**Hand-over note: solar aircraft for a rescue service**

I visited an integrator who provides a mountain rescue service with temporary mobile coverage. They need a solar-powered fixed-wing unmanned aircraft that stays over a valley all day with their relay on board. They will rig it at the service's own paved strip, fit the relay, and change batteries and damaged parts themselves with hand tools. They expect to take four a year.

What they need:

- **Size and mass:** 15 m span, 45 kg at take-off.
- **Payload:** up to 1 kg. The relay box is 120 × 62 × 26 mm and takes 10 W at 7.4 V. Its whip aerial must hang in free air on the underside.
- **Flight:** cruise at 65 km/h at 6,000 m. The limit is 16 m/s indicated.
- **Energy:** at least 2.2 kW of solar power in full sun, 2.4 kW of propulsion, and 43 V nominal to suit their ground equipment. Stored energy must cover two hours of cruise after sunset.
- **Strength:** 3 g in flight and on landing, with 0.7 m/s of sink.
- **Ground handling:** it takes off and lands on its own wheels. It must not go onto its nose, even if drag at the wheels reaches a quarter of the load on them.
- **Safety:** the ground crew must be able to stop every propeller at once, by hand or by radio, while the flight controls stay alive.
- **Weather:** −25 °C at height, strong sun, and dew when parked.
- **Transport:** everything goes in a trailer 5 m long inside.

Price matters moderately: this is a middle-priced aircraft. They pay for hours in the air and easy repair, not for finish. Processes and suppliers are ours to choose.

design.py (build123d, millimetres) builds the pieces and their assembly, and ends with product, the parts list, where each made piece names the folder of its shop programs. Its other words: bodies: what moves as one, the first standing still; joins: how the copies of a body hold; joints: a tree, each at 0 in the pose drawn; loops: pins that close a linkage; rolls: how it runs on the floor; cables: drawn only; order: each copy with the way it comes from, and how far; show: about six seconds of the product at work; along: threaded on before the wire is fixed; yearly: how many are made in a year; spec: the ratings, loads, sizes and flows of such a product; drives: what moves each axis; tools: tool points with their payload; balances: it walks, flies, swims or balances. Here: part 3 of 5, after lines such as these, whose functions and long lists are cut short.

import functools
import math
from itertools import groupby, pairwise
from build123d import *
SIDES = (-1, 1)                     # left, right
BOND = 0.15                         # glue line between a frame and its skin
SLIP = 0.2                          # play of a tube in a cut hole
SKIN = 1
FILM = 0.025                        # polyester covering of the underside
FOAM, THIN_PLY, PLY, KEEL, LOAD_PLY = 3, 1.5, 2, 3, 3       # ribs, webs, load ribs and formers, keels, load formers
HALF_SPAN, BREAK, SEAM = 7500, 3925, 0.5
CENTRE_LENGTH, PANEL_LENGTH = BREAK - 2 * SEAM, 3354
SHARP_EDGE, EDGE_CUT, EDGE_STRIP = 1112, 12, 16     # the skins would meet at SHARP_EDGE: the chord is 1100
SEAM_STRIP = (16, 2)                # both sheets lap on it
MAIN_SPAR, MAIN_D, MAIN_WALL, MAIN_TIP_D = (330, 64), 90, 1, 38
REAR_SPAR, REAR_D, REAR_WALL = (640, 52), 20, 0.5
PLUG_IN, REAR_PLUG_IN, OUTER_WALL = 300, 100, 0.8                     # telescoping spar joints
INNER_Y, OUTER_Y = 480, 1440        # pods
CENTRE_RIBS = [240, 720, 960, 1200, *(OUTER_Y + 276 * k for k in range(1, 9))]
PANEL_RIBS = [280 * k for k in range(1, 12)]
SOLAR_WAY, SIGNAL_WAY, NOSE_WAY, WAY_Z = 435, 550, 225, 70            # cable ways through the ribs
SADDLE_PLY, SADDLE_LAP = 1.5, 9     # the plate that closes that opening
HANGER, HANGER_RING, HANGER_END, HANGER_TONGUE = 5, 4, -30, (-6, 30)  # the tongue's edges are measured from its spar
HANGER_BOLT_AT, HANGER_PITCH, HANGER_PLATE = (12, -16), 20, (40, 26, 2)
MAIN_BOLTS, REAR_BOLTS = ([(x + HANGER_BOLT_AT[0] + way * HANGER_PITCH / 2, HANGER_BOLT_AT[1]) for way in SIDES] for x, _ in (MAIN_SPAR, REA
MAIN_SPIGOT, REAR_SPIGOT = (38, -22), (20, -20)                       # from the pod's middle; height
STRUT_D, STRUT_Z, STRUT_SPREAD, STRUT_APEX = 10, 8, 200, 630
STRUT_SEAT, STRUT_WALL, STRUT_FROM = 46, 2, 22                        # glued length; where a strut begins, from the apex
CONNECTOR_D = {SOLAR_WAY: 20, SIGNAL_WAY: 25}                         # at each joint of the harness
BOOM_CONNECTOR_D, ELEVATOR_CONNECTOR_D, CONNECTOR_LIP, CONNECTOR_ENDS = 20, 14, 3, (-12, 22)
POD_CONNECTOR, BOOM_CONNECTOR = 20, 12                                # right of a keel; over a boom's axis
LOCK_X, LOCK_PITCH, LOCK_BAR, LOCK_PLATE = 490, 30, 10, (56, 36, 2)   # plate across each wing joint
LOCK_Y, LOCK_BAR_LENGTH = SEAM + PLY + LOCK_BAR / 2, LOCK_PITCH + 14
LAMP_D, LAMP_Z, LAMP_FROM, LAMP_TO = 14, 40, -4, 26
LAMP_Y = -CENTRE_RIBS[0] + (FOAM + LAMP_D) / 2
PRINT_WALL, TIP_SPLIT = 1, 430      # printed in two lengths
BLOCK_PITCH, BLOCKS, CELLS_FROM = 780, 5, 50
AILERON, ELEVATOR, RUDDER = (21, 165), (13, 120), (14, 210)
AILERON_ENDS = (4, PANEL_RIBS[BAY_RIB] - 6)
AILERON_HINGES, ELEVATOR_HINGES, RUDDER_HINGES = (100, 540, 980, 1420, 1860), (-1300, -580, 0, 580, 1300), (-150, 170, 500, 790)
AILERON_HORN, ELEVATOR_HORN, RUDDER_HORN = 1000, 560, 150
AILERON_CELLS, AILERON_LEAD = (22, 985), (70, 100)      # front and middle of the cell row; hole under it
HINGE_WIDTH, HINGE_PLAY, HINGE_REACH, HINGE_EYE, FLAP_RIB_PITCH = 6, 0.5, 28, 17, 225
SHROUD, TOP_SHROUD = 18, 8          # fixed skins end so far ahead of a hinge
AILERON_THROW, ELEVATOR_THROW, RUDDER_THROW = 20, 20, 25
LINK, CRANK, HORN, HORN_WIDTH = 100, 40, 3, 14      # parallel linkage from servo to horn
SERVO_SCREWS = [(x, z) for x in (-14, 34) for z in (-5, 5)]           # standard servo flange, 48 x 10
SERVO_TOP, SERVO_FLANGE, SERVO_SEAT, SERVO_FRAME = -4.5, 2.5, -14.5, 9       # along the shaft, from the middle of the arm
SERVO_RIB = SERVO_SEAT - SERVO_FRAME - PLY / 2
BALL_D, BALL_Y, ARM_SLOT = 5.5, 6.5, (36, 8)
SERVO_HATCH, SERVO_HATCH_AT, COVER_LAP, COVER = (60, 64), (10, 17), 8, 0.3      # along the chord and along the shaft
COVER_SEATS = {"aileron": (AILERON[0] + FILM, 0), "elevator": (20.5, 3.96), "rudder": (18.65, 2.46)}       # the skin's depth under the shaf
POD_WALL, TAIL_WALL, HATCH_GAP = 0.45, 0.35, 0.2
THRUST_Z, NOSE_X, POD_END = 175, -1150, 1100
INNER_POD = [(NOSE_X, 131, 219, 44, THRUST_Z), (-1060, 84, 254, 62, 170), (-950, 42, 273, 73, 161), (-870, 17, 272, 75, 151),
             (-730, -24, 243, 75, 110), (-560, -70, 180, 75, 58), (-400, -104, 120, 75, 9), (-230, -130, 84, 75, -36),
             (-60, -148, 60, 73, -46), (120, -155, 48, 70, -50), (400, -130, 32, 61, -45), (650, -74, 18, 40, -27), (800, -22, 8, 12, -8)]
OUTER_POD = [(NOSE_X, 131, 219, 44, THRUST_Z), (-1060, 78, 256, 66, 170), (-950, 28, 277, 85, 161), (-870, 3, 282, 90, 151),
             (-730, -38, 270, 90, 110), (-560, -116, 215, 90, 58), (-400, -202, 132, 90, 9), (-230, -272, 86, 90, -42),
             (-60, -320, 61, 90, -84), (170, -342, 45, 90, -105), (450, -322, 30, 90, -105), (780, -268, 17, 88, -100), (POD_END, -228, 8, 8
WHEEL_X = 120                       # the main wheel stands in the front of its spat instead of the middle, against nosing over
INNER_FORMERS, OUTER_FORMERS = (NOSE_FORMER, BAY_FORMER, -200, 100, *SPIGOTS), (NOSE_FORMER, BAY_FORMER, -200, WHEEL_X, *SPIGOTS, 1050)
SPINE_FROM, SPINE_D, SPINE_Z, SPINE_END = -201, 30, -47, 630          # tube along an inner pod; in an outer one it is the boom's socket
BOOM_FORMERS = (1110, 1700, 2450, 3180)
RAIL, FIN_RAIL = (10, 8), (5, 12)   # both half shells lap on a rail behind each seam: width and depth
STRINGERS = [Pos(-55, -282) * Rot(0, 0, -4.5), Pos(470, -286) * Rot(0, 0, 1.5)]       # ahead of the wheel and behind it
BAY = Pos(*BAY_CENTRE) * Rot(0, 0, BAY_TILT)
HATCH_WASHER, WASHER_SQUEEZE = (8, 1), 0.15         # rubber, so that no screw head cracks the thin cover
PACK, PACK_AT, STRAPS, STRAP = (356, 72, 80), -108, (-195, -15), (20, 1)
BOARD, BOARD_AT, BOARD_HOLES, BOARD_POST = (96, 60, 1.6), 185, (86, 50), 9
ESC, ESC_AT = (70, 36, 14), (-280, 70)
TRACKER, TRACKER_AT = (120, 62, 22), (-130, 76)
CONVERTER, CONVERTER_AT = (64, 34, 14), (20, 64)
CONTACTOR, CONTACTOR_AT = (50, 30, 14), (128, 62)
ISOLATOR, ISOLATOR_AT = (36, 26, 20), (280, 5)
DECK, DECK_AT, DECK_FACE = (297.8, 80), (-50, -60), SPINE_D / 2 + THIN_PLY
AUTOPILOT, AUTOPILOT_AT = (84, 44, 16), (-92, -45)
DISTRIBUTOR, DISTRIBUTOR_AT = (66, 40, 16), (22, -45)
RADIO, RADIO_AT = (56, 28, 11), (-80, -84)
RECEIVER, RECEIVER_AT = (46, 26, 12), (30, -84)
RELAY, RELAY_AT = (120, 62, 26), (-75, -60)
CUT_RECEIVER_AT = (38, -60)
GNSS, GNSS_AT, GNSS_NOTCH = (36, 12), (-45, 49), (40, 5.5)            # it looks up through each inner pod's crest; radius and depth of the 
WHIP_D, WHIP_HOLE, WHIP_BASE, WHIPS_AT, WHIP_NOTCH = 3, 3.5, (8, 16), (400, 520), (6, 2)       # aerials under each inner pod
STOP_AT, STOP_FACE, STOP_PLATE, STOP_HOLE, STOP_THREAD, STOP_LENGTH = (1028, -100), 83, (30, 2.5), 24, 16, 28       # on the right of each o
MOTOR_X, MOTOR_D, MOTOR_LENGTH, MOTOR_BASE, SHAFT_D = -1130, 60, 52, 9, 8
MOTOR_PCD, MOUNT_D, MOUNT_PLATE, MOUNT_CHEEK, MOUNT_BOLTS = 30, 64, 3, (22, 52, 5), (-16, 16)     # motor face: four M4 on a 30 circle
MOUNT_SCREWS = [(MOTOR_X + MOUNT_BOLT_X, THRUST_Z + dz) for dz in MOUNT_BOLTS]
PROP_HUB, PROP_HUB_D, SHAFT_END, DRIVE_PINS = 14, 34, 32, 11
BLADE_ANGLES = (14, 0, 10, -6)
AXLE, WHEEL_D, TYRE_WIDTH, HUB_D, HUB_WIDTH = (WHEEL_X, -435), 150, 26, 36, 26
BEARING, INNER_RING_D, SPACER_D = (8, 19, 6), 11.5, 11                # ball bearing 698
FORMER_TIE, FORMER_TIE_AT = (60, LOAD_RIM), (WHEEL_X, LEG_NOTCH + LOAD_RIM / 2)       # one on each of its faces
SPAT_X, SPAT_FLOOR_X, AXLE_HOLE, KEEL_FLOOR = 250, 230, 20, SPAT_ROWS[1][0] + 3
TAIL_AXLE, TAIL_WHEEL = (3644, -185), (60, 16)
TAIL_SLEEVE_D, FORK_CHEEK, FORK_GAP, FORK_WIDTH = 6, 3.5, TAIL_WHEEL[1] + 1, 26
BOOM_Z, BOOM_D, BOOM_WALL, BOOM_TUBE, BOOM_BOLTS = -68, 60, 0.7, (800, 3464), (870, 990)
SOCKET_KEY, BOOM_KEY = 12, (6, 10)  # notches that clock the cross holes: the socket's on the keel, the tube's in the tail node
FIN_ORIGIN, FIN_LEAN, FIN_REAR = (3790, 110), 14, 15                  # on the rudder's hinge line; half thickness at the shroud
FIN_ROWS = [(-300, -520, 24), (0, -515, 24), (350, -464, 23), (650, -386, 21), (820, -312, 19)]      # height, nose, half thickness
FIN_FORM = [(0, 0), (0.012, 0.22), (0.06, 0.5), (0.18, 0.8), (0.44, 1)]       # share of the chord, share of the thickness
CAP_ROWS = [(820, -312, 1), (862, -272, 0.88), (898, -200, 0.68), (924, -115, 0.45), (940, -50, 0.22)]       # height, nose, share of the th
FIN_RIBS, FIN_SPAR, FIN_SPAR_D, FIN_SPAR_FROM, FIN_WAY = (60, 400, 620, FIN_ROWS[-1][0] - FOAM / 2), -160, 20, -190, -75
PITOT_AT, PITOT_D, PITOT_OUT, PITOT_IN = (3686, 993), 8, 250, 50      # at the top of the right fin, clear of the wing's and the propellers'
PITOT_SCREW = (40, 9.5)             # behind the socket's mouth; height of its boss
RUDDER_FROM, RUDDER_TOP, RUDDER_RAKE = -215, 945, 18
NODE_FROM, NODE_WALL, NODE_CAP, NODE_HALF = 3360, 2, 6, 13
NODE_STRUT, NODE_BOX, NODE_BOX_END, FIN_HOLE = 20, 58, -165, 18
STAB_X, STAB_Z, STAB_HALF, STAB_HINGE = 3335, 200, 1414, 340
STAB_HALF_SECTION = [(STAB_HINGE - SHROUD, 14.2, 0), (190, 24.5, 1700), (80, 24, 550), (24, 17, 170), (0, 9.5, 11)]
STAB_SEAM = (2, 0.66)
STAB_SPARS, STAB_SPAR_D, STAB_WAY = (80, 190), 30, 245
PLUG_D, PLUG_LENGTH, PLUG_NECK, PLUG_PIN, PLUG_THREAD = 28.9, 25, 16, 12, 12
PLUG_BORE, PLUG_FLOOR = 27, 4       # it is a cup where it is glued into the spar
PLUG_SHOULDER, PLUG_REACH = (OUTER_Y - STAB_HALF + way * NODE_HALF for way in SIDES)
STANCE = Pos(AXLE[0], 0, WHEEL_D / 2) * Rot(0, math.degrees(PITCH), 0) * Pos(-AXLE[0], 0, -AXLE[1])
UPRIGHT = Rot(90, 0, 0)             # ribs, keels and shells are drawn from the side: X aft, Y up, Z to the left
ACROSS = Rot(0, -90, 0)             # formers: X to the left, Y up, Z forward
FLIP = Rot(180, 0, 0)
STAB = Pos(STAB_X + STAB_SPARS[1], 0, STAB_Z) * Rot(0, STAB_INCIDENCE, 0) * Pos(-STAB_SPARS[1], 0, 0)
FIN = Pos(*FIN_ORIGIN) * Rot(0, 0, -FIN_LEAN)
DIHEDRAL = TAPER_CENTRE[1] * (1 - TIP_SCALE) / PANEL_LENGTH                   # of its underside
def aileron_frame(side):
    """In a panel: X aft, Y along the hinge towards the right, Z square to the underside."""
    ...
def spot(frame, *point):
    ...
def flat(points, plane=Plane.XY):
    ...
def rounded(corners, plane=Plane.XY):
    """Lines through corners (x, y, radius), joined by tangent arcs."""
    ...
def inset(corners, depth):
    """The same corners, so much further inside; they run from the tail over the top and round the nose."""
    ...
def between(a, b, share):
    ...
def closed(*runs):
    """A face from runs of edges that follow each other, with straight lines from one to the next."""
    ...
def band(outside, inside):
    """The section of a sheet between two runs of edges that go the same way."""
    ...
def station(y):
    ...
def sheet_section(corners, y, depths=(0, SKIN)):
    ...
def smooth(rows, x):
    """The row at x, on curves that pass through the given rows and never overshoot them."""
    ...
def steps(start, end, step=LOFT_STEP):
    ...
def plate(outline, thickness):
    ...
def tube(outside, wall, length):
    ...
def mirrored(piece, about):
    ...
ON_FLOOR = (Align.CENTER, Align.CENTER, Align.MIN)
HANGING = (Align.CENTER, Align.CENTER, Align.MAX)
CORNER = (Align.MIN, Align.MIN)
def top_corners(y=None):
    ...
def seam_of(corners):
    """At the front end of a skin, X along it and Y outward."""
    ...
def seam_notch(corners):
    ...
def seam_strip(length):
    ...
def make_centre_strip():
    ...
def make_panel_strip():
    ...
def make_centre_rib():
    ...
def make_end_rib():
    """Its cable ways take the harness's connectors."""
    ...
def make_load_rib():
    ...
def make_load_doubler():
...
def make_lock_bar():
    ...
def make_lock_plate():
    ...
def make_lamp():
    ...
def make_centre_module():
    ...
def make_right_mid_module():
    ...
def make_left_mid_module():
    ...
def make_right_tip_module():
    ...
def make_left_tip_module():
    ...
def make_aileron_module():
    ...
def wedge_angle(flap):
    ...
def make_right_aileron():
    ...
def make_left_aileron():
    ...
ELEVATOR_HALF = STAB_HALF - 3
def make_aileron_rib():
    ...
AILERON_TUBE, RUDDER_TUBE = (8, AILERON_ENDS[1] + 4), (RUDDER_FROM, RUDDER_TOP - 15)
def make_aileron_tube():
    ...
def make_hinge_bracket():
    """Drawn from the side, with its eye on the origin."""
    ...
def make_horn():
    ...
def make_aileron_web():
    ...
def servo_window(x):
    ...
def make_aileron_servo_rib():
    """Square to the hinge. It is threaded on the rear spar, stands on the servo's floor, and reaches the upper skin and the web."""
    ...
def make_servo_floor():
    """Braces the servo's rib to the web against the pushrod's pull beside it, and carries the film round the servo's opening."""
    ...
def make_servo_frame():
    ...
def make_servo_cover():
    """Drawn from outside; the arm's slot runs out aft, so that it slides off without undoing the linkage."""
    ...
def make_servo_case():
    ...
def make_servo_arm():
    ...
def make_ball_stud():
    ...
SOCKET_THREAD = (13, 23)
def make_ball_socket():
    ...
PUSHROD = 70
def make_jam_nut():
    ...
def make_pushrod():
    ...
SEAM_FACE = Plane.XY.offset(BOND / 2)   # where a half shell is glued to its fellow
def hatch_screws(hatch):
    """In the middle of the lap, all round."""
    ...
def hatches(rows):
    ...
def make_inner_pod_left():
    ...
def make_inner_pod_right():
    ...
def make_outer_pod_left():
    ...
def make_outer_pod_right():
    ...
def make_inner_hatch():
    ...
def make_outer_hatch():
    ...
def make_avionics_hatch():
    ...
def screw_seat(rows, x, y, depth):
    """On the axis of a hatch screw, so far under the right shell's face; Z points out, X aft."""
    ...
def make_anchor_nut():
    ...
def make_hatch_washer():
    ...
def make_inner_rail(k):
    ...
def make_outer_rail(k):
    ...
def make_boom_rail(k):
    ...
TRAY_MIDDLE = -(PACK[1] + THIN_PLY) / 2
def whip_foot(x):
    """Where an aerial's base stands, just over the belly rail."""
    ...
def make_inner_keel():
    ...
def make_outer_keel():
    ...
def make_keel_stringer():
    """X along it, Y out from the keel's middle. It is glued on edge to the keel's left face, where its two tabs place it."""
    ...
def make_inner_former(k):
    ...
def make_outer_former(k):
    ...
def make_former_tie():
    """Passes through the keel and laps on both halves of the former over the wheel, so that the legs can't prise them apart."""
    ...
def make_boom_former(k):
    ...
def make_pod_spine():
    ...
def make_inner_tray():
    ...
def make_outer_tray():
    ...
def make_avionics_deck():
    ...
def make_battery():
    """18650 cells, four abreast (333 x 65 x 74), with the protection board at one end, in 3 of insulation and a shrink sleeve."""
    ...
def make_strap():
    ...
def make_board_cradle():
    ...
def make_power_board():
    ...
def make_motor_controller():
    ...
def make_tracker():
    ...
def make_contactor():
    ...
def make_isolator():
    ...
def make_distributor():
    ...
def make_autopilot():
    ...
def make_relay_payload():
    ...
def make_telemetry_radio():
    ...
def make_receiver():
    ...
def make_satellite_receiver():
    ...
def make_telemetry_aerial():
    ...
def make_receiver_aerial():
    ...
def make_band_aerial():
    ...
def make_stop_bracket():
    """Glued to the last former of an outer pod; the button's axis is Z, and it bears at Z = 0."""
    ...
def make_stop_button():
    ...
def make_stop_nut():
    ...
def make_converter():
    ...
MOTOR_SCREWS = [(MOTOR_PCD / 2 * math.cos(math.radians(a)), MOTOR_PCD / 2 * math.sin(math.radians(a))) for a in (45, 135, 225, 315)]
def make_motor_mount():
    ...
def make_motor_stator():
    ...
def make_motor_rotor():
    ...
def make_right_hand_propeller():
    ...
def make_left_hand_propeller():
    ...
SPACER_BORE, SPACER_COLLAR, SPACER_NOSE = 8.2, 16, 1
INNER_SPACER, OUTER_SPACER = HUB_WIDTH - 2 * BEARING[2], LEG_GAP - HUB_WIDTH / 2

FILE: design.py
def make_outer_spacer():
    """Its nose bears on the inner ring, its collar on the leg."""
    with BuildPart() as spacer:
        Cylinder(SPACER_D / 2, OUTER_SPACER, align=ON_FLOOR)
        with Locations((0, 0, SPACER_NOSE)):
            Cylinder(SPACER_COLLAR / 2, OUTER_SPACER - SPACER_NOSE, align=ON_FLOOR)
        Hole(SPACER_BORE / 2)
    return spacer.part


def make_inner_ring():
    return tube(INNER_RING_D, (INNER_RING_D - BEARING[0]) / 2, BEARING[2])


def make_outer_ring():
    return tube(BEARING[1], (BEARING[1] - INNER_RING_D - 0.1) / 2, BEARING[2])


def make_tail_wheel():
    with BuildPart() as wheel:
        Cylinder(TAIL_WHEEL[0] / 2, TAIL_WHEEL[1])
        fillet(wheel.edges().filter_by(GeomType.CIRCLE), 6)
        Cylinder((TAIL_SLEEVE_D + SLIP) / 2, TAIL_WHEEL[1], mode=Mode.SUBTRACT)
    return wheel.part


def make_tail_sleeve():
    """The wheel turns on it; the bolt clamps the fork against its ends."""
    return tube(TAIL_SLEEVE_D, 0.9, FORK_GAP)


# ================================================================ fins: X aft and Y up the rudder's hinge, Z to the left


def fin_line(plane, nose, thickness, depth=0, share=1, rear=-SHROUD):
    """One side of the section, from the nose aft; x and the half thickness lie in the plane."""
    chord = -SHROUD - nose
    points = [(nose + depth * (1 - t) + chord * c, (thickness * share - depth) * t if k < 2 else thickness * share * t - depth) for k, (c, t) in enumerate(FIN_FORM)]
    points += [(nose + 0.72 * chord, (0.66 * thickness + 0.34 * FIN_REAR) * share - depth), (rear, (FIN_REAR - 0.045 * (rear + SHROUD)) * share - depth)]
    turns = [math.sqrt(c) for c in (*[c for c, _ in FIN_FORM], 0.72, 1 + (rear + SHROUD) / chord)]
    ways = [plane.x_dir * 4 + plane.y_dir * 2 * (thickness * share - depth), (plane.x_dir - plane.y_dir * 0.045 * share) * 2 * chord * turns[-1]]
    return Edge.make_spline(flat(points, plane), ways, parameters=turns, scale=False)


def fin_side(v, depth=0, plane=None, **more):
    return fin_line(plane or station(v), *smooth(FIN_ROWS, v)[1:], depth, **more)


FIN_HOLES = [(p.X, p.Z) for x in (*STAB_SPARS, STAB_WAY) for p in [spot(STAB, x, 0, 0)]]       # in the airframe: tailplane plugs and the elevator's lead
FIN_STEP, FIN_RAIL_BACK, FIN_RAIL_ENDS = 80, 2.1, (-230, 735)


def in_fin(x, z):
    return tuple(spot(FIN.inverse(), x, z))[:2]

def fin_notch():
    """Clears the boom's tube and its socket."""
    top, end = BOOM_Z + BOOM_D / 2 + NODE_WALL + 2, BOOM_TUBE[1] + NODE_CAP + 3
    return [(*in_fin(x, z), radius) for x, z, radius in ((3190, top, 0), (end, top, 8), (end, top - 120, 0))]


def rudder_hatch():
    with BuildSketch() as opening:
        with Locations((SERVO_HATCH_AT[0] - LINK, RUDDER_HORN + SERVO_HATCH_AT[1])):
            RectangleRounded(*SERVO_HATCH, COVER_LAP)
    return opening.sketch


def fin_shell(right):
    notch = fin_notch()
    with BuildPart() as shell:
        loft([band([fin_side(v)], [fin_side(v, TAIL_WALL)]) for v in steps(FIN_ROWS[0][0], FIN_ROWS[-1][0], FIN_STEP)])
        split(bisect_by=SEAM_FACE)
        extrude(closed(rounded([*notch, (notch[0][0], notch[-1][1], 0)])), 100, dir=(0, 0, 1), both=True, mode=Mode.SUBTRACT)
        with Locations([in_fin(*hole) for hole in FIN_HOLES]):
            Cylinder(FIN_HOLE / 2, 100, mode=Mode.SUBTRACT)
        if right:
            extrude(rudder_hatch(), 100, mode=Mode.SUBTRACT)
    return mirrored(shell.part, Plane.XY) if right else shell.part


def make_fin_left():
    return fin_shell(False)


def make_fin_right():
    return fin_shell(True)


def fin_rail_line(depth):
    points = [(smooth(FIN_ROWS, v)[1] + FIN_RAIL_BACK + depth, v) for v in steps(FIN_ROWS[0][0], FIN_ROWS[-1][0], FIN_STEP)]
    return Edge.make_spline(flat(points), parameters=list(range(len(points))))


def make_fin_rail():
    """Both shells are bedded on it at the leading edge."""
    with BuildSketch() as outline:
        add(band([fin_rail_line(0)], [fin_rail_line(FIN_RAIL[1])]))
        with Locations((-600, FIN_RAIL_ENDS[0])):
            Rectangle(600, FIN_RAIL_ENDS[1] - FIN_RAIL_ENDS[0], align=CORNER, mode=Mode.INTERSECT)
    return plate(outline.sketch, FIN_RAIL[0])


def fin_rib_outline(v, thickness, holes):
    with BuildSketch() as outline:
        add(closed([line := fin_side(v + thickness / 2, TAIL_WALL + BOND, Plane.XY)], [Edge.make_line((-SHROUD, 0), (-SHROUD - 1, 0))]))
        with Locations((-HINGE_REACH - THIN_PLY, -50)):
            Rectangle(50, 100, align=CORNER, mode=Mode.SUBTRACT)
        mirror(about=Plane.XZ)
        with Locations(line @ 0):
            Rectangle(14, 50, mode=Mode.SUBTRACT)       # blunt nose
            if v < FIN_RAIL_ENDS[1]:
                Rectangle(2 * (FIN_RAIL_BACK + FIN_RAIL[1]), FIN_RAIL[0] + SLIP, mode=Mode.SUBTRACT)
        with Locations((FIN_SPAR, 0)):
            Circle((FIN_SPAR_D + SLIP) / 2, mode=Mode.SUBTRACT)
        front = round((line @ 0).X) + 70
        with Locations(((front + FIN_SPAR - 25) / 2, 0)):
            SlotOverall(FIN_SPAR - 25 - front, 18, mode=Mode.SUBTRACT)
        add(holes, mode=Mode.SUBTRACT)
    return outline.sketch


def make_fin_rib(k):
    with BuildSketch() as way:
        with Locations((FIN_WAY - 15, 0)):
            SlotOverall(80, 18)
    return plate(fin_rib_outline(FIN_RIBS[k], FOAM, way.sketch), FOAM)


def make_fin_servo_rib():
    return plate(fin_rib_outline(RUDDER_HORN + SERVO_RIB, PLY, servo_window(-LINK)), PLY)


def web(start, end, half, hinges):
    with BuildSketch() as outline:
        with Locations((start, 0)):
            Rectangle(end - start, 2 * half, align=(Align.MIN, Align.CENTER))
        with Locations([(a + (b - a) * share, 0) for a, b in pairwise(hinges) for share in (0.3, 0.7)]):
            SlotOverall(80, 14, mode=Mode.SUBTRACT)
    return plate(outline.sketch, THIN_PLY)


def make_fin_web():
    return web(FIN_ROWS[0][0], FIN_ROWS[-1][0], round(FIN_REAR + 0.045 * (HINGE_REACH - SHROUD) - TAIL_WALL - BOND, 1), RUDDER_HINGES)


def make_fin_spar():
    return tube(FIN_SPAR_D, REAR_WALL, FIN_ROWS[-1][0] - FIN_SPAR_FROM)


def cap_section(v, wall):
    _, nose, share = smooth(CAP_ROWS, v)
    line = fin_line(station(v), nose + 2 * wall, FIN_ROWS[-1][2], wall, share, -SHROUD - wall)
    other = line.mirror(Plane.XY)
    return Face(Wire([line, Edge.make_line(line @ 1, other @ 1), other]))


@functools.cache
def make_fin_cap():
    with BuildPart() as cap:
        loft([cap_section(v, 0) for v in (820, 841, 862, 880, 898, 912, 924, 933, 940)])
        loft([cap_section(v, PRINT_WALL + (v - 820) / 200) for v in (820 + PRINT_WALL, 841, 862, 880, 898, 912, 924)], mode=Mode.SUBTRACT)
        with BuildSketch(station(CAP_ROWS[0][0])):
            with Locations((-150, 0)):
                SlotOverall(230, 18)            # leaves a gluing flange
        extrude(amount=-2 * PRINT_WALL, mode=Mode.SUBTRACT)
    return cap.part


PITOT = Pos(*PITOT_AT) * Rot(0, 90, 0)              # Z runs aft from the socket's mouth, X to the right
PITOT_CLAMP = PITOT * Pos(PITOT_D / 2 + PITOT_SCREW[1], 0, PITOT_SCREW[0]) * Rot(0, 90, 0)


def make_pitot_cap():
    """The right fin's cap, with a socket for the probe and a boss for the screw that holds it."""
    socket, clamp = (FIN.inverse() * frame for frame in (PITOT, PITOT_CLAMP))
    with BuildPart() as cap:
        add(make_fin_cap())
        with Locations(socket):
            Cylinder(PITOT_D / 2 + 2, PITOT_IN + 2, align=ON_FLOOR)
        with Locations(clamp):
            Cylinder(3.5, PITOT_SCREW[1] + 1, align=HANGING)
            Cylinder(1.7, PITOT_SCREW[1] + 2, align=HANGING, mode=Mode.SUBTRACT)
        with Locations(socket):
            Cylinder(PITOT_D / 2 + 0.15, PITOT_IN, align=ON_FLOOR, mode=Mode.SUBTRACT)
            Cylinder(PITOT_D / 2 - 1, PITOT_IN + 2, align=ON_FLOOR, mode=Mode.SUBTRACT)
    return cap.part


def make_pitot():
    with BuildPart() as probe:
        with Locations((0, 0, -PITOT_OUT)):
            Cylinder(PITOT_D / 2, PITOT_OUT + PITOT_IN, align=ON_FLOOR)
            fillet(probe.edges().sort_by(Axis.Z)[0], 2.5)
            Cylinder(1, 20, align=ON_FLOOR, mode=Mode.SUBTRACT)
        with Locations((0, 0, 5 * PITOT_D - PITOT_OUT)):
            Cylinder(0.5, PITOT_D, rotation=(0, 90, 0), mode=Mode.SUBTRACT)     # static ports
        with Locations((0, 0, PITOT_SCREW[0])):
            Cylinder(1.5, PITOT_D, rotation=(0, 90, 0), mode=Mode.SUBTRACT)     # M3
    return probe.part


NODE_BOX_AXIS = in_fin(BOOM_TUBE[1], BOOM_Z), (FIN_SPAR, NODE_BOX_END)
NODE_PORT = between(*NODE_BOX_AXIS, 0.5)[:2]        # the servo leads leave the box here


def make_tail_node():
    """A frame of hollow beams that joins boom, fin spar, tailplane and tail wheel; drawn in the fin's axes."""
    end, length = BOOM_TUBE[1], BOOM_TUBE[1] - NODE_FROM
    bosses, axle, crown = [in_fin(*at) for at in FIN_HOLES[:2]], in_fin(*TAIL_AXLE), in_fin(TAIL_AXLE[0] - 32, TAIL_AXLE[1] + 44)
    struts = [(in_fin(FIN_HOLES[0][0], BOOM_Z + 15), bosses[0]), (bosses[0], bosses[1]), (bosses[1], (FIN_SPAR, -22)), (between(*NODE_BOX_AXIS, 0.8)[:2], crown)]
    beams = [(*NODE_BOX_AXIS, NODE_BOX), *[(a, b, NODE_STRUT) for a, b in struts]]
    boom_end = Plane(FIN.inverse() * Pos(end, BOOM_Z) * Plane.YZ.location)
    spar_seat = Plane(Pos(FIN_SPAR, FIN_SPAR_FROM) * Rot(-90, 0, 0))
    with BuildPart() as node:
        for wall, mode in ((0, Mode.ADD), (NODE_WALL, Mode.SUBTRACT)):
            with BuildSketch():
                for a, b, width in beams:
                    SlotCenterPoint(between(a, b, 0.5)[:2], b, width - 2 * wall)
            extrude(amount=NODE_HALF - wall, both=True, mode=mode)
        with Locations(bosses):
            Cylinder(NODE_STRUT / 2 + 1, 2 * NODE_HALF)
        with BuildSketch():
            SlotCenterPoint(between(crown, axle, 0.5)[:2], axle, FORK_WIDTH)
        extrude(amount=FORK_GAP / 2 + FORK_CHEEK, both=True)
        with BuildSketch(boom_end.offset(NODE_CAP)):
            Circle(BOOM_D / 2 + NODE_WALL)
        extrude(amount=-length - NODE_CAP)
        with Locations(spar_seat.offset(-4)):
            Cylinder(FIN_SPAR_D / 2 + NODE_WALL, 6 - FIN_SPAR_FROM, align=ON_FLOOR)
        with Locations(spar_seat):
            Cylinder((FIN_SPAR_D + SLIP) / 2, 20 - FIN_SPAR_FROM, align=ON_FLOOR, mode=Mode.SUBTRACT)
        with BuildSketch(boom_end):
            Circle((BOOM_D + SLIP) / 2)
        extrude(amount=-length - 10, mode=Mode.SUBTRACT)
        with BuildSketch(boom_end):
            with Locations((BOOM_D / 2 - 0.5, 0)):
                Rectangle(3, BOOM_KEY[0] - SLIP)        # key in the tube's notch
        extrude(amount=SLIP - BOOM_KEY[1])
        with BuildSketch(boom_end):
            SlotOverall(38, 16)                 # way for the servo leads
        extrude(amount=NODE_CAP, mode=Mode.SUBTRACT)
        with Locations(NODE_PORT):
            Cylinder(8, 40, mode=Mode.SUBTRACT)
        with Locations([*[between(a, b, 0.55) for a, b in struts], (FIN_SPAR + FIN_SPAR_D, NODE_BOX_END, 0)]):
            Cylinder(2.5, 40, mode=Mode.SUBTRACT)       # lets the powder out
        with Locations(axle):
            Cylinder(TAIL_WHEEL[0] / 2 + 3, FORK_GAP, mode=Mode.SUBTRACT)
            Cylinder(2.15, 40, mode=Mode.SUBTRACT)
        with Locations(bosses):
            Cylinder(PLUG_PIN / 2 + 0.15, 40, mode=Mode.SUBTRACT)
    return node.part


# ================================================================ tailplane: X aft from its nose, Y along the span, Z up

def stab_corners():
    return [*STAB_HALF_SECTION, *[(x, -z, radius) for x, z, radius in STAB_HALF_SECTION[::-1]]]


def stab_skin_corners():
    k, share = STAB_SEAM
    return [*STAB_HALF_SECTION[:k + 1], between(STAB_HALF_SECTION[k], STAB_HALF_SECTION[k + 1], share)]


def stab_nose_corners():
    upper = [stab_skin_corners()[-1], *STAB_HALF_SECTION[STAB_SEAM[0] + 1:]]
    return [*upper, *[(x, -z, radius) for x, z, radius in upper[::-1]]]


def make_stab_top():
    with BuildPart() as skin:
        extrude(sheet_section(stab_skin_corners(), 0), STAB_HALF, dir=(0, 1, 0), both=True)
    return skin.part


def make_stab_bottom():
    with BuildPart() as skin:
        add(make_stab_top())
        with BuildSketch():
            with Locations([(STAB_HINGE - LINK + SERVO_HATCH_AT[0], side * (ELEVATOR_HORN - SERVO_HATCH_AT[1])) for side in SIDES]):
                RectangleRounded(*SERVO_HATCH, COVER_LAP)
        extrude(amount=50, mode=Mode.SUBTRACT)
    return skin.part


def make_stab_nose():
    with BuildPart() as nose:
        extrude(sheet_section(stab_nose_corners(), 0), STAB_HALF, dir=(0, 1, 0), both=True)
    return nose.part


def stab_rib(thickness, servo=False, end=False):
    with BuildSketch() as outline:
        add(closed(rounded(inset(stab_corners(), SKIN + BOND))))
        with Locations((STAB_HINGE - HINGE_REACH - THIN_PLY, -50)):
            Rectangle(50, 100, align=CORNER, mode=Mode.SUBTRACT)
        add([notch := seam_notch(stab_skin_corners()), notch.rotate(Axis.X, 180)], mode=Mode.SUBTRACT)
        with Locations([(x, 0) for x in STAB_SPARS]):
            Circle((STAB_SPAR_D + SLIP) / 2, mode=Mode.SUBTRACT)
        with Locations((sum(STAB_SPARS) / 2, 0)):
            SlotOverall(60, 28, mode=Mode.SUBTRACT)
        if servo:
            add(servo_window(STAB_HINGE - LINK), mode=Mode.SUBTRACT)
        elif end:                       # holds the connector of the elevator's leads
            with Locations((STAB_WAY, 0)):
                Circle((ELEVATOR_CONNECTOR_D + SLIP) / 2, mode=Mode.SUBTRACT)
        else:
            with Locations((STAB_WAY + 5, 0)):
                SlotOverall(64, 18, mode=Mode.SUBTRACT)
    return plate(outline.sketch, thickness)


def make_stab_strip():
    return seam_strip(2 * STAB_HALF)


def make_stab_rib():
    return stab_rib(FOAM)


def make_stab_end_rib():
    return stab_rib(PLY, end=True)


def make_stab_servo_rib():
    return stab_rib(PLY, servo=True)


def make_stab_web():
    (x0, z0, _), (x1, z1, _) = STAB_HALF_SECTION[:2]
    return web(-STAB_HALF, STAB_HALF, round(z0 + (z1 - z0) * (HINGE_REACH - SHROUD) / (x0 - x1) - SKIN - BOND, 1), ELEVATOR_HINGES)


def make_stab_spar():
    return tube(STAB_SPAR_D, REAR_WALL, 2 * STAB_HALF)


def make_spar_plug():
    """Its pin passes right through the tail node, so that the screw clamps metal on metal."""
    with BuildPart() as plug:
        Cylinder(PLUG_D / 2, PLUG_LENGTH, align=HANGING)
        Cylinder(PLUG_NECK / 2, PLUG_SHOULDER, align=ON_FLOOR)
        Cylinder(PLUG_PIN / 2, PLUG_REACH, align=ON_FLOOR)
        chamfer([plug.edges().filter_by(GeomType.CIRCLE).sort_by(Axis.Z)[k] for k in (0, -1)], 0.5)
        with Locations((0, 0, -PLUG_FLOOR)):
            Cylinder(PLUG_BORE / 2, PLUG_LENGTH, align=HANGING, mode=Mode.SUBTRACT)
        with Locations((0, 0, PLUG_REACH)):
            Hole(2.5, PLUG_THREAD)              # M5
            Hole(2.1)
    return plug.part


# ================================================================ standard parts

def cap_screw(d, length):
    head, key = {3: (5.5, 2.5), 4: (7, 3), 5: (8.5, 4), 8: (13, 6)}[d]
    with BuildPart() as screw:
        Cylinder(d / 2, length, align=HANGING)
        Cylinder(head / 2, d, align=ON_FLOOR)
        with BuildSketch(Plane.XY.offset(d)):
            RegularPolygon(key / 2, 6, major_radius=False)
        extrude(amount=-0.55 * d, mode=Mode.SUBTRACT)
    return screw.part


def button_screw(d, length):
    head, height, key = {3: (5.7, 1.65, 2), 4: (7.6, 2.2, 2.5), 5: (9.5, 2.75, 3)}[d]
    with BuildPart() as screw:
        Cylinder(d / 2, length, align=HANGING)
        Cone(head / 2, 0.33 * head, height, align=ON_FLOOR)
        with BuildSketch(Plane.XY.offset(height)):
            RegularPolygon(key / 2, 6, major_radius=False)
        extrude(amount=-0.6 * height, mode=Mode.SUBTRACT)
    return screw.part


def make_tapping_screw():
    with BuildPart() as screw:
        Cylinder(1.45, 9.5, align=HANGING)
        Cylinder(2.75, 2.4, align=ON_FLOOR)
        chamfer(screw.edges().sort_by(Axis.Z)[-1], 0.9)
    return screw.part


def lock_nut(d):
    flats, hexagon, height = {3: (5.5, 2.4, 4), 4: (7, 3.2, 5), 5: (8, 4.7, 6.2), 8: (13, 6.8, 9.2)}[d]
    with BuildPart() as nut:
        with BuildSketch():
            RegularPolygon(flats / 2, 6, major_radius=False)
        extrude(amount=hexagon)
        Cylinder(0.47 * flats, height, align=ON_FLOOR)
        Cylinder(d / 2, height, align=ON_FLOOR, mode=Mode.SUBTRACT)
    return nut.part


PROP_WASHER, MOUNT_WASHER, TAIL_WASHER = 1.6, 0.8, 1.2


def make_mount_washer():
    return tube(9, 2.35, MOUNT_WASHER)


def make_tailplane_washer():
    return tube(15, 4.85, TAIL_WASHER)


def make_propeller_washer():
    return tube(16, 3.8, PROP_WASHER)


# ================================================================ places, in the airframe's axes

POD_YS = (-OUTER_Y, -INNER_Y, INNER_Y, OUTER_Y)
PODS = [Pos(0, y, 0) * UPRIGHT for y in POD_YS]
INNERS, OUTERS = PODS[1:3], PODS[::3]
POD_ROWS = (OUTER_POD, INNER_POD, INNER_POD, OUTER_POD)
PILOT, PAYLOAD = 1, 2               # the pods that carry them
MOTORS = [pod * Pos(MOTOR_X, THRUST_Z) * ACROSS for pod in PODS]
ROTORS = [motor * Rot(0, 0, -angle) for motor, angle in zip(MOTORS, BLADE_ANGLES)]
HUBS = [rotor * Pos(0, 0, MOTOR_LENGTH) for rotor in ROTORS]
WHEELS = [pod * Pos(*AXLE) for pod in OUTERS]
TAIL_WHEELS = [pod * Pos(*TAIL_AXLE) for pod in OUTERS]
BAYS = [pod * BAY for pod in PODS]
CRADLES = [bay * Pos(BOARD_AT, 0, -KEEL / 2) * FLIP for bay in BAYS]
SPATS = [pod * Pos(SPAT_X, AXLE[1]) for pod in OUTERS]
CENTRES = [Pos(0, SEAM - BREAK, 0), Pos(0, SEAM, 0)]
PANELS = [Pos(0, side * (BREAK + SEAM), 0) for side in SIDES]
TIPS = [panel * Pos(0, side * PANEL_LENGTH, 0) for panel, side in zip(PANELS, SIDES)]
AILERONS = [panel * aileron_frame(side) for panel, side in zip(PANELS, SIDES)]
FINS = [pod * FIN for pod in OUTERS]
ELEVATOR_AT = STAB * Pos(STAB_HINGE, 0, 0)
TURNED, WEB = Rot(0, 180, 0), Pos(-HINGE_REACH - THIN_PLY / 2, 0, 0) * Plane.YZ.location
LOCKS = [Pos(LOCK_X, y, 0) for y in (-BREAK, 0, BREAK)]
BESIDE_HINGE, BESIDE_HORN = HINGE_WIDTH / 2 + HINGE_PLAY + THIN_PLY / 2, (HORN + THIN_PLY) / 2


def flap_ribs(ends, hinges, horns):
    """At the ends, beside each hinge, on both sides of each horn, and evenly between these."""
    fixed = sorted([*ends, *[y + BESIDE_HINGE * (-1) ** k for k, y in enumerate(hinges)], *[y + way * BESIDE_HORN for y in horns for way in SIDES]])
    return [*[a + (b - a) * k / bays for a, b in pairwise(fixed) for bays in [math.ceil((b - a) / FLAP_RIB_PITCH)] for k in range(bays)], fixed[-1]]


AILERON_RIBS = flap_ribs((12, AILERON_ENDS[1] - 14), AILERON_HINGES, [AILERON_HORN])
ELEVATOR_RIBS = flap_ribs((1 - ELEVATOR_HALF, ELEVATOR_HALF - 1), ELEVATOR_HINGES, [side * ELEVATOR_HORN for side in SIDES])
RUDDER_RIBS = flap_ribs((RUDDER_FROM + 1, RUDDER_TOP - 20), RUDDER_HINGES, [RUDDER_HORN])

# Control surfaces: name, frame, throw, hinges. Linkages: name, its surface, frame at the horn, the way that the servo's shaft points
SURFACES = [("left aileron", AILERONS[0], AILERON_THROW, [-y for y in AILERON_HINGES]), ("right aileron", AILERONS[1], AILERON_THROW, AILERON_HINGES),
            ("elevator", ELEVATOR_AT, ELEVATOR_THROW, ELEVATOR_HINGES),
            ("left rudder", FINS[0], RUDDER_THROW, RUDDER_HINGES), ("right rudder", FINS[1], RUDDER_THROW, RUDDER_HINGES)]
HANDS = ("left", "right")
LINKAGES = [*[(f"{hand} aileron", k, AILERONS[k] * Pos(0, side * AILERON_HORN), side) for k, (hand, side) in enumerate(zip(HANDS, SIDES))],
            *[(f"{hand} elevator", 2, ELEVATOR_AT * Pos(0, side * ELEVATOR_HORN), -side) for hand, side in zip(HANDS, SIDES)],
            *[(f"{hand} rudder", 3 + k, FINS[k] * Pos(0, RUDDER_HORN), 1) for k, hand in enumerate(HANDS)]]
SERVOS = [horn * Pos(-LINK, 0) * Rot(-90 * way, 0, 0) for _, _, horn, way in LINKAGES]
CRANKS = [horn * Pos(x, 0) * UPRIGHT * Rot(0, 180 * (way > 0), 0) for _, _, horn, way in LINKAGES for x in (-LINK, 0)]      # arm, horn, arm, ...
STUDS = [crank * Pos(0, -CRANK) for crank in CRANKS]
RODS = [horn * Pos(0, way * BALL_Y, -CRANK) for _, _, horn, way in LINKAGES]
COVERS = [horn * Pos(-LINK, 0, -depth - COVER / 2 - BOND / 2) * Rot(0, -slope, 0) * Rot(180 * (way < 0), 0, 0)
          for name, _, horn, way in LINKAGES for depth, slope in [COVER_SEATS[name.split()[1]]]]
SERVO_RIBS = [horn * Pos(0, way * SERVO_RIB) * UPRIGHT for _, _, horn, way in LINKAGES]


def rib_at(frame, y):
    return frame * Pos(0, y, 0) * UPRIGHT


def spanwise(frame, x, y, z, way=1):
    """Z along the span, from that point."""
    return frame * Pos(x, y, z) * Rot(-90 * way, 0, 0)


def on_right(pod, x, z):
    return pod * Pos(x, z, -KEEL / 2) * FLIP


def on_deck(pod, x, z):
    return pod * Pos(x, z, -DECK_FACE) * FLIP


def standing(pod, x, z):
    """Z up."""
    return pod * Pos(x, z) * Rot(-90, 0, 0)


def under_seam(*sections):
    """The middle of a seam strip that runs between two sections (y, corners); Z points out through the skin."""
    seams = [rib_at(HERE, y) * seam_of(corners) for y, corners in sorted(sections)]
    start, end = (spot(seam, 0, -SKIN - BOND - SEAM_STRIP[1] / 2) for seam in seams)
    out = (spot(seams[0], 1, 0) - spot(seams[0], 0, 0)).cross(end - start)
    return Plane((start + end) / 2, x_dir=(end - start).cross(out), z_dir=out).location


def both_ways(pods, x):
    return [pod * Pos(x, 0) * Rot(0, 90 * way, 0) for pod in pods for way in SIDES]


def placed(piece, places):
    return [STANCE * place * piece for place in places]


HERE = Location()
BULKHEAD_YS = [LOAD_PLY - PLUG_IN, 0, PLUG_IN - LOAD_PLY, *[side * (BREAK - inside) for side in SIDES for inside in (LOAD_PLY, PLUG_IN - LOAD_PLY)]]
SIDED = list(zip(PANELS, AILERONS, SIDES))
END_RIBS = (SEAM + PLY / 2, BREAK - SEAM - PLY / 2)
RIB_LAYER, CORE_LAYER, DOUBLER_LAYER = (KEEL - PLY) / 2, (KEEL + HANGER) / 2, (KEEL + PLY) / 2 + HANGER      # left of a keel's middle
CENTRE_STRIPS = [half * under_seam((0, top_corners()), (CENTRE_LENGTH, top_corners())) for half in CENTRES]
PANEL_STRIPS = [panel * under_seam(*[(side * y, top_corners(y)) for y in (0, PANEL_LENGTH)]) for panel, _, side in SIDED]
STAB_STRIPS = [STAB * face * under_seam(*[(side * STAB_HALF, stab_skin_corners()) for side in SIDES]) for face in (HERE, FLIP)]
LAMP = Pos(LAMP_FROM, LAMP_Y, LAMP_Z) * Rot(0, 90, 0)
HATCH_SCREWS = [(p, at) for p, rows in enumerate(POD_ROWS) for hatch in hatches(rows) for at in hatch_screws(hatch)]
HATCH_WASHERS, ANCHORS = ([PODS[p] * screw_seat(POD_ROWS[p], *at, depth) for p, at in HATCH_SCREWS] for depth in (-HATCH_GAP - POD_WALL, POD_WALL + SLIP))
SCREW_HEADS = [seat * Pos(0, 0, HATCH_WASHER[1] - WASHER_SQUEEZE) for seat in HATCH_WASHERS]
STOPS = [pod * Pos(*STOP_AT, -STOP_FACE) * FLIP for pod in OUTERS]
ESCS, TRACKERS, CONVERTERS, CONTACTORS, ISOLATORS = ([on_right(bay, *at) for bay in BAYS] for at in (ESC_AT, TRACKER_AT, CONVERTER_AT, CONTACTOR_AT, ISOLATOR_AT))
WHIPS = [standing(pod, *whip_foot(x)) for pod in INNERS for x in WHIPS_AT]
BOOM_MOUTH = BOOM_TUBE[0] + 5       # the middle of its bulkhead

# Connectors, with Z towards the plug: under the wing over each pod, at the wing's joints, in each boom's mouth, and at the tailplane's ends
POD_SOCKETS = {x: [Pos(x, y + POD_CONNECTOR, SADDLE_PLY) * FLIP for y in POD_YS] for x in (SOLAR_WAY, SIGNAL_WAY)}
WING_SOCKETS = {x: [spanwise(HERE, x, side * (BREAK - SEAM - PLY), WAY_Z, side) for side in SIDES] for x in (SOLAR_WAY, SIGNAL_WAY)}
CENTRE_SOCKET = spanwise(HERE, SIGNAL_WAY, -SEAM - PLY, WAY_Z)
BOOM_SOCKETS = [pod * Pos(BOOM_MOUTH + PLY / 2, BOOM_Z + BOOM_CONNECTOR) * ACROSS for pod in OUTERS]
ELEVATOR_SOCKETS = [spanwise(STAB, STAB_WAY, side * (STAB_HALF - PLY), 0, side) for side in SIDES]

if __name__ == "__main__":
    assembly = Compound(children=[
        *placed(make_centre_spar(), [spanwise(half, MAIN_SPAR[0], 0, MAIN_SPAR[1]) for half in CENTRES]),  # Centre spar
        *placed(make_centre_rear_spar(), [spanwise(half, REAR_SPAR[0], 0, REAR_SPAR[1]) for half in CENTRES]),  # Centre rear spar
        *placed(make_spar_joiner(), [spanwise(HERE, MAIN_SPAR[0], -PLUG_IN, MAIN_SPAR[1])]),  # Spar joiner
        *placed(make_rear_joiner(), [spanwise(HERE, REAR_SPAR[0], -REAR_PLUG_IN, REAR_SPAR[1])]),  # Rear joiner
        *placed(make_centre_rib(), [rib_at(HERE, side * y) for side in SIDES for y in CENTRE_RIBS]),  # Centre rib
        *placed(make_end_rib(), [rib_at(HERE, side * y) for side in SIDES for y in END_RIBS]),  # End rib
        *placed(make_load_rib(), [pod * Pos(0, 0, RIB_LAYER) for pod in PODS]),  # Load rib
        *placed(make_load_core(), [pod * Pos(0, 0, CORE_LAYER) for pod in PODS]),  # Load rib core
        *placed(make_load_doubler(), [pod * Pos(0, 0, DOUBLER_LAYER) for pod in PODS]),  # Load rib doubler
        *placed(make_main_hanger(), [pod * Pos(*MAIN_SPAR, CORE_LAYER) for pod in PODS]),  # Main hanger
        *placed(make_rear_hanger(), [pod * Pos(*REAR_SPAR, CORE_LAYER) for pod in PODS]),  # Rear hanger
        *placed(make_main_sway_bracket(), [Pos(MAIN_SPAR[0], y + way * MAIN_SPIGOT[0], MAIN_SPAR[1]) for y in POD_YS for way in SIDES]),  # Main sway bracket
        *placed(make_rear_sway_bracket(), [Pos(REAR_SPAR[0], y + way * REAR_SPIGOT[0], REAR_SPAR[1]) for y in POD_YS for way in SIDES]),  # Rear sway bracket
        *placed(make_strut_node(), [Pos(0, side * OUTER_Y, 0) for side in SIDES]),  # Strut node
        *placed(make_left_strut_saddle(), [Pos(MAIN_SPAR[0], side * OUTER_Y - STRUT_SPREAD, MAIN_SPAR[1]) for side in SIDES]),  # Left strut saddle
        *placed(make_right_strut_saddle(), [Pos(MAIN_SPAR[0], side * OUTER_Y + STRUT_SPREAD, MAIN_SPAR[1]) for side in SIDES]),  # Right strut saddle
        *placed(make_strut(), [Pos(0, side * OUTER_Y, 0) * strut_frame(way) * Pos(0, 0, STRUT_FROM) for side in SIDES for way in SIDES]),  # Drag strut
        *placed(make_saddle_plate(), [Pos(0, y, SADDLE_PLY / 2) for y in POD_YS]),  # Saddle plate
        *placed(make_connector(CONNECTOR_D[SOLAR_WAY]), POD_SOCKETS[SOLAR_WAY] + WING_SOCKETS[SOLAR_WAY]),  # Solar connector
        *placed(make_connector(CONNECTOR_D[SIGNAL_WAY]), POD_SOCKETS[SIGNAL_WAY] + WING_SOCKETS[SIGNAL_WAY] + [CENTRE_SOCKET]),  # Signal connector
        *placed(make_connector(BOOM_CONNECTOR_D), BOOM_SOCKETS),  # Boom connector
        *placed(make_connector(ELEVATOR_CONNECTOR_D), ELEVATOR_SOCKETS),  # Elevator connector
        *placed(make_spar_bulkhead(), [spanwise(HERE, MAIN_SPAR[0], y, MAIN_SPAR[1]) for y in BULKHEAD_YS]),  # Spar bulkhead
        *placed(make_centre_edge(), [Pos(SHARP_EDGE - EDGE_CUT, side * BREAK / 2, 0) for side in SIDES]),  # Centre trailing edge
        *placed(make_centre_strip(), CENTRE_STRIPS),  # Centre seam strip
        *placed(make_left_centre_nose(), CENTRES[:1]),  # Left centre leading edge
        *placed(make_right_centre_nose(), CENTRES[1:]),  # Right centre leading edge
        *placed(make_centre_skin(), CENTRES),  # Centre skin
        *placed(make_centre_film(), [Pos(0, side * SEAM, -FILM / 2) * Rot(180 * (side < 0), 0, 0) for side in SIDES]),  # Centre covering
        *placed(make_centre_module(), [Pos(0, side * BLOCK_PITCH * (k + 0.5), 0) for side in SIDES for k in range(BLOCKS)]),  # Centre solar module
        *placed(make_lamp(), [LAMP]),  # Landing lamp
        *placed(make_lock_bar(), [lock * Pos(0, way * LOCK_Y, BOND * (way == k - 1)) for k, lock in enumerate(LOCKS) for way in SIDES]),  # Lock bar
        *placed(make_lock_plate(), [lock * Pos(0, 0, -FILM - LOCK_PLATE[2] / 2) for lock in LOCKS]),  # Lock plate
        *placed(button_screw(4, 12), [lock * Pos(u * LOCK_PITCH / 2, v * LOCK_Y, -FILM - LOCK_PLATE[2]) * FLIP for lock in LOCKS for v in SIDES for u in SIDES]),  # Lock screw
        *placed(make_panel_spar(), [spanwise(panel, MAIN_SPAR[0], 0, MAIN_SPAR[1], side) for panel, _, side in SIDED]),  # Panel spar
        *placed(make_panel_rear_spar(), [spanwise(panel, REAR_SPAR[0], -side * REAR_PLUG_IN, REAR_SPAR[1], side) for panel, _, side in SIDED]),  # Panel rear spar
        *placed(make_root_rib(), [rib_at(panel, side * PLY / 2) for panel, _, side in SIDED]),  # Root rib
        *placed(make_panel_rib(0), [rib_at(panel, side * PANEL_RIBS[0]) for panel, _, side in SIDED]),  # Panel rib A
        *placed(make_panel_rib(1), [rib_at(panel, side * PANEL_RIBS[1]) for panel, _, side in SIDED]),  # Panel rib B
        *placed(make_panel_rib(2), [rib_at(panel, side * PANEL_RIBS[2]) for panel, _, side in SIDED]),  # Panel rib C
        *placed(make_panel_rib(3), [rib_at(panel, side * PANEL_RIBS[3]) for panel, _, side in SIDED]),  # Panel rib D
        *placed(make_panel_rib(4), [rib_at(panel, side * PANEL_RIBS[4]) for panel, _, side in SIDED]),  # Panel rib E
        *placed(make_panel_rib(5), [rib_at(panel, side * PANEL_RIBS[5]) for panel, _, side in SIDED]),  # Panel rib F

        *placed(make_panel_rib(6), [rib_at(panel, side * PANEL_RIBS[6]) for panel, _, side in SIDED]),  # Panel rib G
        *placed(make_panel_rib(7), [rib_at(panel, side * PANEL_RIBS[7]) for panel, _, side in SIDED]),  # Panel rib H
        *placed(make_panel_rib(8), [rib_at(panel, side * PANEL_RIBS[8]) for panel, _, side in SIDED]),  # Panel rib I
        *placed(make_panel_rib(9), [rib_at(panel, side * PANEL_RIBS[9]) for panel, _, side in SIDED]),  # Panel rib J
        *placed(make_panel_rib(10), [rib_at(panel, side * PANEL_RIBS[10]) for panel, _, side in SIDED]),  # Panel rib K
        *placed(make_tip_rib(), [rib_at(tip, -side * PLY / 2) for tip, side in zip(TIPS, SIDES)]),  # Tip rib
        *placed(make_aileron_web(), [hinge * WEB * Rot(0, 180 * (side < 0), 0) for _, hinge, side in SIDED]),  # Aileron web
        *placed(make_aileron_servo_rib(), SERVO_RIBS[:2]),  # Aileron servo rib
        *placed(make_servo_floor(), [horn * Pos(0, 0, THIN_PLY / 2 - AILERON[0]) * Rot(180 * (way < 0), 0, 0) for _, _, horn, way in LINKAGES[:2]]),  # Servo floor
        *placed(make_panel_edge(), [hinge * Pos(PANEL_EDGE_X, side * PANEL_EDGE_Y, -AILERON[0]) for _, hinge, side in SIDED]),  # Panel trailing edge
        *placed(make_panel_strip(), PANEL_STRIPS),  # Panel seam strip
        *placed(make_left_panel_nose(), PANELS[:1]),  # Left panel leading edge
        *placed(make_right_panel_nose(), PANELS[1:]),  # Right panel leading edge
        *placed(make_left_panel_skin(), PANELS[:1]),  # Left panel skin
        *placed(make_right_panel_skin(), PANELS[1:]),  # Right panel skin
        *placed(make_panel_film(), [panel * Rot(side * math.degrees(math.atan(DIHEDRAL)), 0, 0) * Pos(0, 0, -FILM / 2) * Rot(180 * (side < 0), 0, 0) for panel, _, side in SIDED]),  # Panel covering
        *placed(make_left_tip_front(), TIPS[:1]),  # Left tip front
        *placed(make_left_tip_rear(), TIPS[:1]),  # Left tip rear
        *placed(make_right_tip_front(), TIPS[1:]),  # Right tip front
        *placed(make_right_tip_rear(), TIPS[1:]),  # Right tip rear
        *placed(make_left_mid_module(), PANELS[:1]),  # Left mid solar module
        *placed(make_right_mid_module(), PANELS[1:]),  # Right mid solar module
        *placed(make_left_tip_module(), PANELS[:1]),  # Left tip solar module
        *placed(make_right_tip_module(), PANELS[1:]),  # Right tip solar module
        *placed(make_left_aileron(), AILERONS[:1]),  # Left aileron
        *placed(make_right_aileron(), AILERONS[1:]),  # Right aileron
        *placed(make_aileron_rib(), [rib_at(hinge, side * y) for _, hinge, side in SIDED for y in AILERON_RIBS]),  # Aileron rib
        *placed(make_aileron_tube(), [spanwise(hinge, 0, side * AILERON_TUBE[0], 0, side) for _, hinge, side in SIDED]),  # Aileron hinge tube
        *placed(make_aileron_module(), [hinge * Rot(0, wedge_angle(AILERON), 0) * Pos(AILERON_CELLS[0], side * AILERON_CELLS[1], AILERON[0] + BOND) for _, hinge, side in SIDED]),  # Aileron solar module
        *placed(make_hinge_bracket(), [rib_at(frame, y) for _, frame, _, hinges in SURFACES for y in hinges]),  # Hinge bracket
        *placed(make_horn(), [horn * UPRIGHT for _, _, horn, _ in LINKAGES]),  # Control horn
        *placed(make_servo_frame(), SERVOS),  # Servo frame
        *placed(make_servo_case(), SERVOS),  # Servo
        *placed(make_servo_arm(), CRANKS[::2]),  # Servo arm
        *placed(make_tapping_screw(), [servo * Pos(x, y, SERVO_SEAT + SERVO_FLANGE) for servo in SERVOS for x, y in SERVO_SCREWS]),  # Servo screw
        *placed(make_ball_stud(), STUDS),  # Ball stud
        *placed(lock_nut(3), [stud * Pos(0, 0, -HORN / 2) * FLIP for stud in STUDS]),  # Stud nut
        *placed(make_ball_socket(), [rod * end * UPRIGHT for rod in RODS for end in (Pos(-LINK, 0), Rot(0, 0, 180))]),  # Ball socket
        *placed(make_pushrod(), [rod * Pos((PUSHROD - LINK) / 2, 0) * Rot(0, 90, 0) for rod in RODS]),  # Pushrod
        *placed(make_jam_nut(), [rod * end * Pos(SOCKET_THREAD[1], 0) * Rot(0, 90, 0) for rod in RODS for end in (Pos(-LINK, 0), Rot(0, 0, 180))]),  # Jam nut
        *placed(make_servo_cover(), COVERS[:2]),  # Wing servo cover
        *placed(make_servo_cover(), COVERS[2:]),  # Tail servo cover
        *placed(make_inner_keel(), INNERS),  # Inner keel
        *placed(make_outer_keel(), OUTERS),  # Outer keel
        *placed(make_keel_stringer(), [pod * place * UPRIGHT for pod in OUTERS for place in STRINGERS]),  # Keel stringer
        *placed(make_inner_rail(0), INNERS),  # Inner top rail
        *placed(make_inner_rail(1), INNERS),  # Inner belly rail
        *placed(make_outer_rail(0), OUTERS),  # Outer top rail
        *placed(make_outer_rail(1), OUTERS),  # Outer belly rail
        *placed(make_outer_rail(2), OUTERS),  # Outer rear rail
        *placed(make_boom_rail(0), OUTERS),  # Boom top rail
        *placed(make_boom_rail(1), OUTERS),  # Boom belly rail
        *placed(make_inner_former(0), both_ways(INNERS, INNER_FORMERS[0])),  # Inner former A
        *placed(make_inner_former(1), both_ways(INNERS, INNER_FORMERS[1])),  # Inner former B
        *placed(make_inner_former(2), both_ways(INNERS, INNER_FORMERS[2])),  # Inner former C
        *placed(make_inner_former(3), both_ways(INNERS, INNER_FORMERS[3])),  # Inner former D
        *placed(make_inner_former(4), both_ways(INNERS, INNER_FORMERS[4])),  # Inner former E
        *placed(make_inner_former(5), both_ways(INNERS, INNER_FORMERS[5])),  # Inner former F
        *placed(make_outer_former(0), both_ways(OUTERS, OUTER_FORMERS[0])),  # Outer former A
        *placed(make_outer_former(1), both_ways(OUTERS, OUTER_FORMERS[1])),  # Outer former B
        *placed(make_outer_former(2), both_ways(OUTERS, OUTER_FORMERS[2])),  # Outer former C
        *placed(make_outer_former(3), both_ways(OUTERS, OUTER_FORMERS[3])),  # Outer former D
        *placed(make_outer_former(4), both_ways(OUTERS, OUTER_FORMERS[4])),  # Outer former E
        *placed(make_outer_former(5), both_ways(OUTERS, OUTER_FORMERS[5])),  # Outer former F
        *placed(make_outer_former(6), both_ways(OUTERS, OUTER_FORMERS[6])),  # Outer former G
        *placed(make_former_tie(), [half * Pos(0, FORMER_TIE_AT[1], (LOAD_PLY + PLY) / 2) for half in both_ways(OUTERS, WHEEL_X)]),  # Former tie
        *placed(make_boom_former(0), [pod * Pos(BOOM_FORMERS[0], 0) * ACROSS for pod in OUTERS]),  # Boom former A
        *placed(make_boom_former(1), [pod * Pos(BOOM_FORMERS[1], 0) * ACROSS for pod in OUTERS]),  # Boom former B
        *placed(make_boom_former(2), [pod * Pos(BOOM_FORMERS[2], 0) * ACROSS for pod in OUTERS]),  # Boom former C
        *placed(make_boom_former(3), [pod * Pos(BOOM_FORMERS[3], 0) * ACROSS for pod in OUTERS]),  # Boom former D
        *placed(make_inner_pod_left(), INNERS),  # Inner pod left shell
        *placed(make_inner_pod_right(), INNERS),  # Inner pod right shell
        *placed(make_outer_pod_left(), OUTERS),  # Outer pod left shell
        *placed(make_outer_pod_right(), OUTERS),  # Outer pod right shell
        *placed(make_inner_hatch(), INNERS),  # Inner hatch
        *placed(make_outer_hatch(), OUTERS),  # Outer hatch
        *placed(make_avionics_hatch(), INNERS),  # Avionics hatch
        *placed(make_anchor_nut(), ANCHORS),  # Anchor nut
        *placed(make_hatch_washer(), HATCH_WASHERS),  # Hatch washer
        *placed(button_screw(3, 6), SCREW_HEADS),  # Hatch screw
        *placed(make_pod_spine(), [pod * Pos(SPINE_FROM, SPINE_Z) * Rot(0, 90, 0) for pod in INNERS]),  # Pod spine
        *placed(make_hanger_plate(), [on_right(pod, *between(*bolts, 0.5)[:2]) * Pos(0, 0, HANGER_PLATE[2] / 2) for pod in PODS for bolts in (MAIN_BOLTS, REAR_BOLTS)]),  # Hanger plate
        *placed(button_screw(5, 10), [on_right(pod, *bolt) * Pos(0, 0, HANGER_PLATE[2]) for pod in PODS for bolt in MAIN_BOLTS + REAR_BOLTS]),  # Hanger screw
        *placed(make_inner_tray(), [bay * Pos(0, TRAY_MIDDLE) * Rot(-90 * way, 0, 0) for bay in BAYS[1:3] for way in SIDES]),  # Inner battery tray
        *placed(make_outer_tray(), [bay * Pos(0, TRAY_MIDDLE) * Rot(-90 * way, 0, 0) for bay in BAYS[::3] for way in SIDES]),  # Outer battery tray
        *placed(make_battery(), [bay * Pos(PACK_AT, 0) for bay in BAYS]),  # Battery pack
        *placed(make_strap(), [bay * Pos(s, -THIN_PLY / 2) for bay in BAYS for s in STRAPS]),  # Battery strap
        *placed(make_board_cradle(), CRADLES),  # Board cradle
        *placed(make_power_board(), [cradle * Pos(0, 0, BOARD_POST) for cradle in CRADLES]),  # Power board
        *placed(make_tapping_screw(), [cradle * Pos(u * BOARD_HOLES[0] / 2, v * BOARD_HOLES[1] / 2, BOARD_POST + BOARD[2]) for cradle in CRADLES for u in SIDES for v in SIDES]),  # Board screw
        *placed(make_motor_controller(), ESCS),  # Motor controller
        *placed(make_tracker(), TRACKERS),  # Solar tracker
        *placed(make_isolator(), ISOLATORS),  # Array isolator
        *placed(make_contactor(), CONTACTORS),  # Motor contactor
        *placed(make_converter(), CONVERTERS[1:3]),  # Converter
        *placed(make_stop_bracket(), STOPS),  # Stop bracket
        *placed(make_stop_button(), STOPS),  # Stop button
        *placed(make_stop_nut(), [stop * Pos(0, 0, -STOP_PLATE[1]) for stop in STOPS]),  # Stop button nut
        *placed(make_avionics_deck(), [on_deck(pod, *DECK_AT) * Pos(0, 0, -THIN_PLY / 2) for pod in INNERS]),  # Avionics deck
        *placed(make_autopilot(), [on_deck(PODS[PILOT], *AUTOPILOT_AT)]),  # Autopilot
        *placed(make_distributor(), [on_deck(PODS[PILOT], *DISTRIBUTOR_AT)]),  # Power distributor
        *placed(make_telemetry_radio(), [on_deck(PODS[PILOT], *RADIO_AT)]),  # Telemetry radio
        *placed(make_receiver(), [on_deck(PODS[PILOT], *RECEIVER_AT)]),  # Radio receiver
        *placed(make_receiver(), [on_deck(PODS[PAYLOAD], *CUT_RECEIVER_AT)]),  # Stop receiver
        *placed(make_satellite_receiver(), [standing(pod, *GNSS_AT) for pod in INNERS]),  # Satellite receiver
        *placed(make_relay_payload(), [on_deck(PODS[PAYLOAD], *RELAY_AT)]),  # Relay payload
        *placed(make_telemetry_aerial(), WHIPS[:1]),  # Telemetry aerial
        *placed(make_receiver_aerial(), WHIPS[1:2]),  # Receiver aerial
        *placed(make_band_aerial(), WHIPS[2:]),  # Band aerial
        *placed(make_motor_mount(), MOTORS),  # Motor mount
        *placed(make_mount_washer(), [on_right(pod, *at) for pod in PODS for at in MOUNT_SCREWS]),  # Mount washer
        *placed(button_screw(4, 8), [on_right(pod, *at) * Pos(0, 0, MOUNT_WASHER) for pod in PODS for at in MOUNT_SCREWS]),  # Mount screw
        *placed(make_motor_stator(), MOTORS),  # Motor stator
        *placed(make_motor_rotor(), ROTORS),  # Motor rotor
        *placed(cap_screw(4, 10), [motor * Pos(x, y, -MOUNT_PLATE) * FLIP for motor in MOTORS for x, y in MOTOR_SCREWS]),  # Motor screw
        *placed(make_right_hand_propeller(), HUBS[:2]),  # Right-hand propeller
        *placed(make_left_hand_propeller(), HUBS[2:]),  # Left-hand propeller
        *placed(make_propeller_washer(), [hub * Pos(0, 0, PROP_HUB) for hub in HUBS]),  # Propeller washer
        *placed(lock_nut(8), [hub * Pos(0, 0, PROP_HUB + PROP_WASHER) for hub in HUBS]),  # Propeller nut
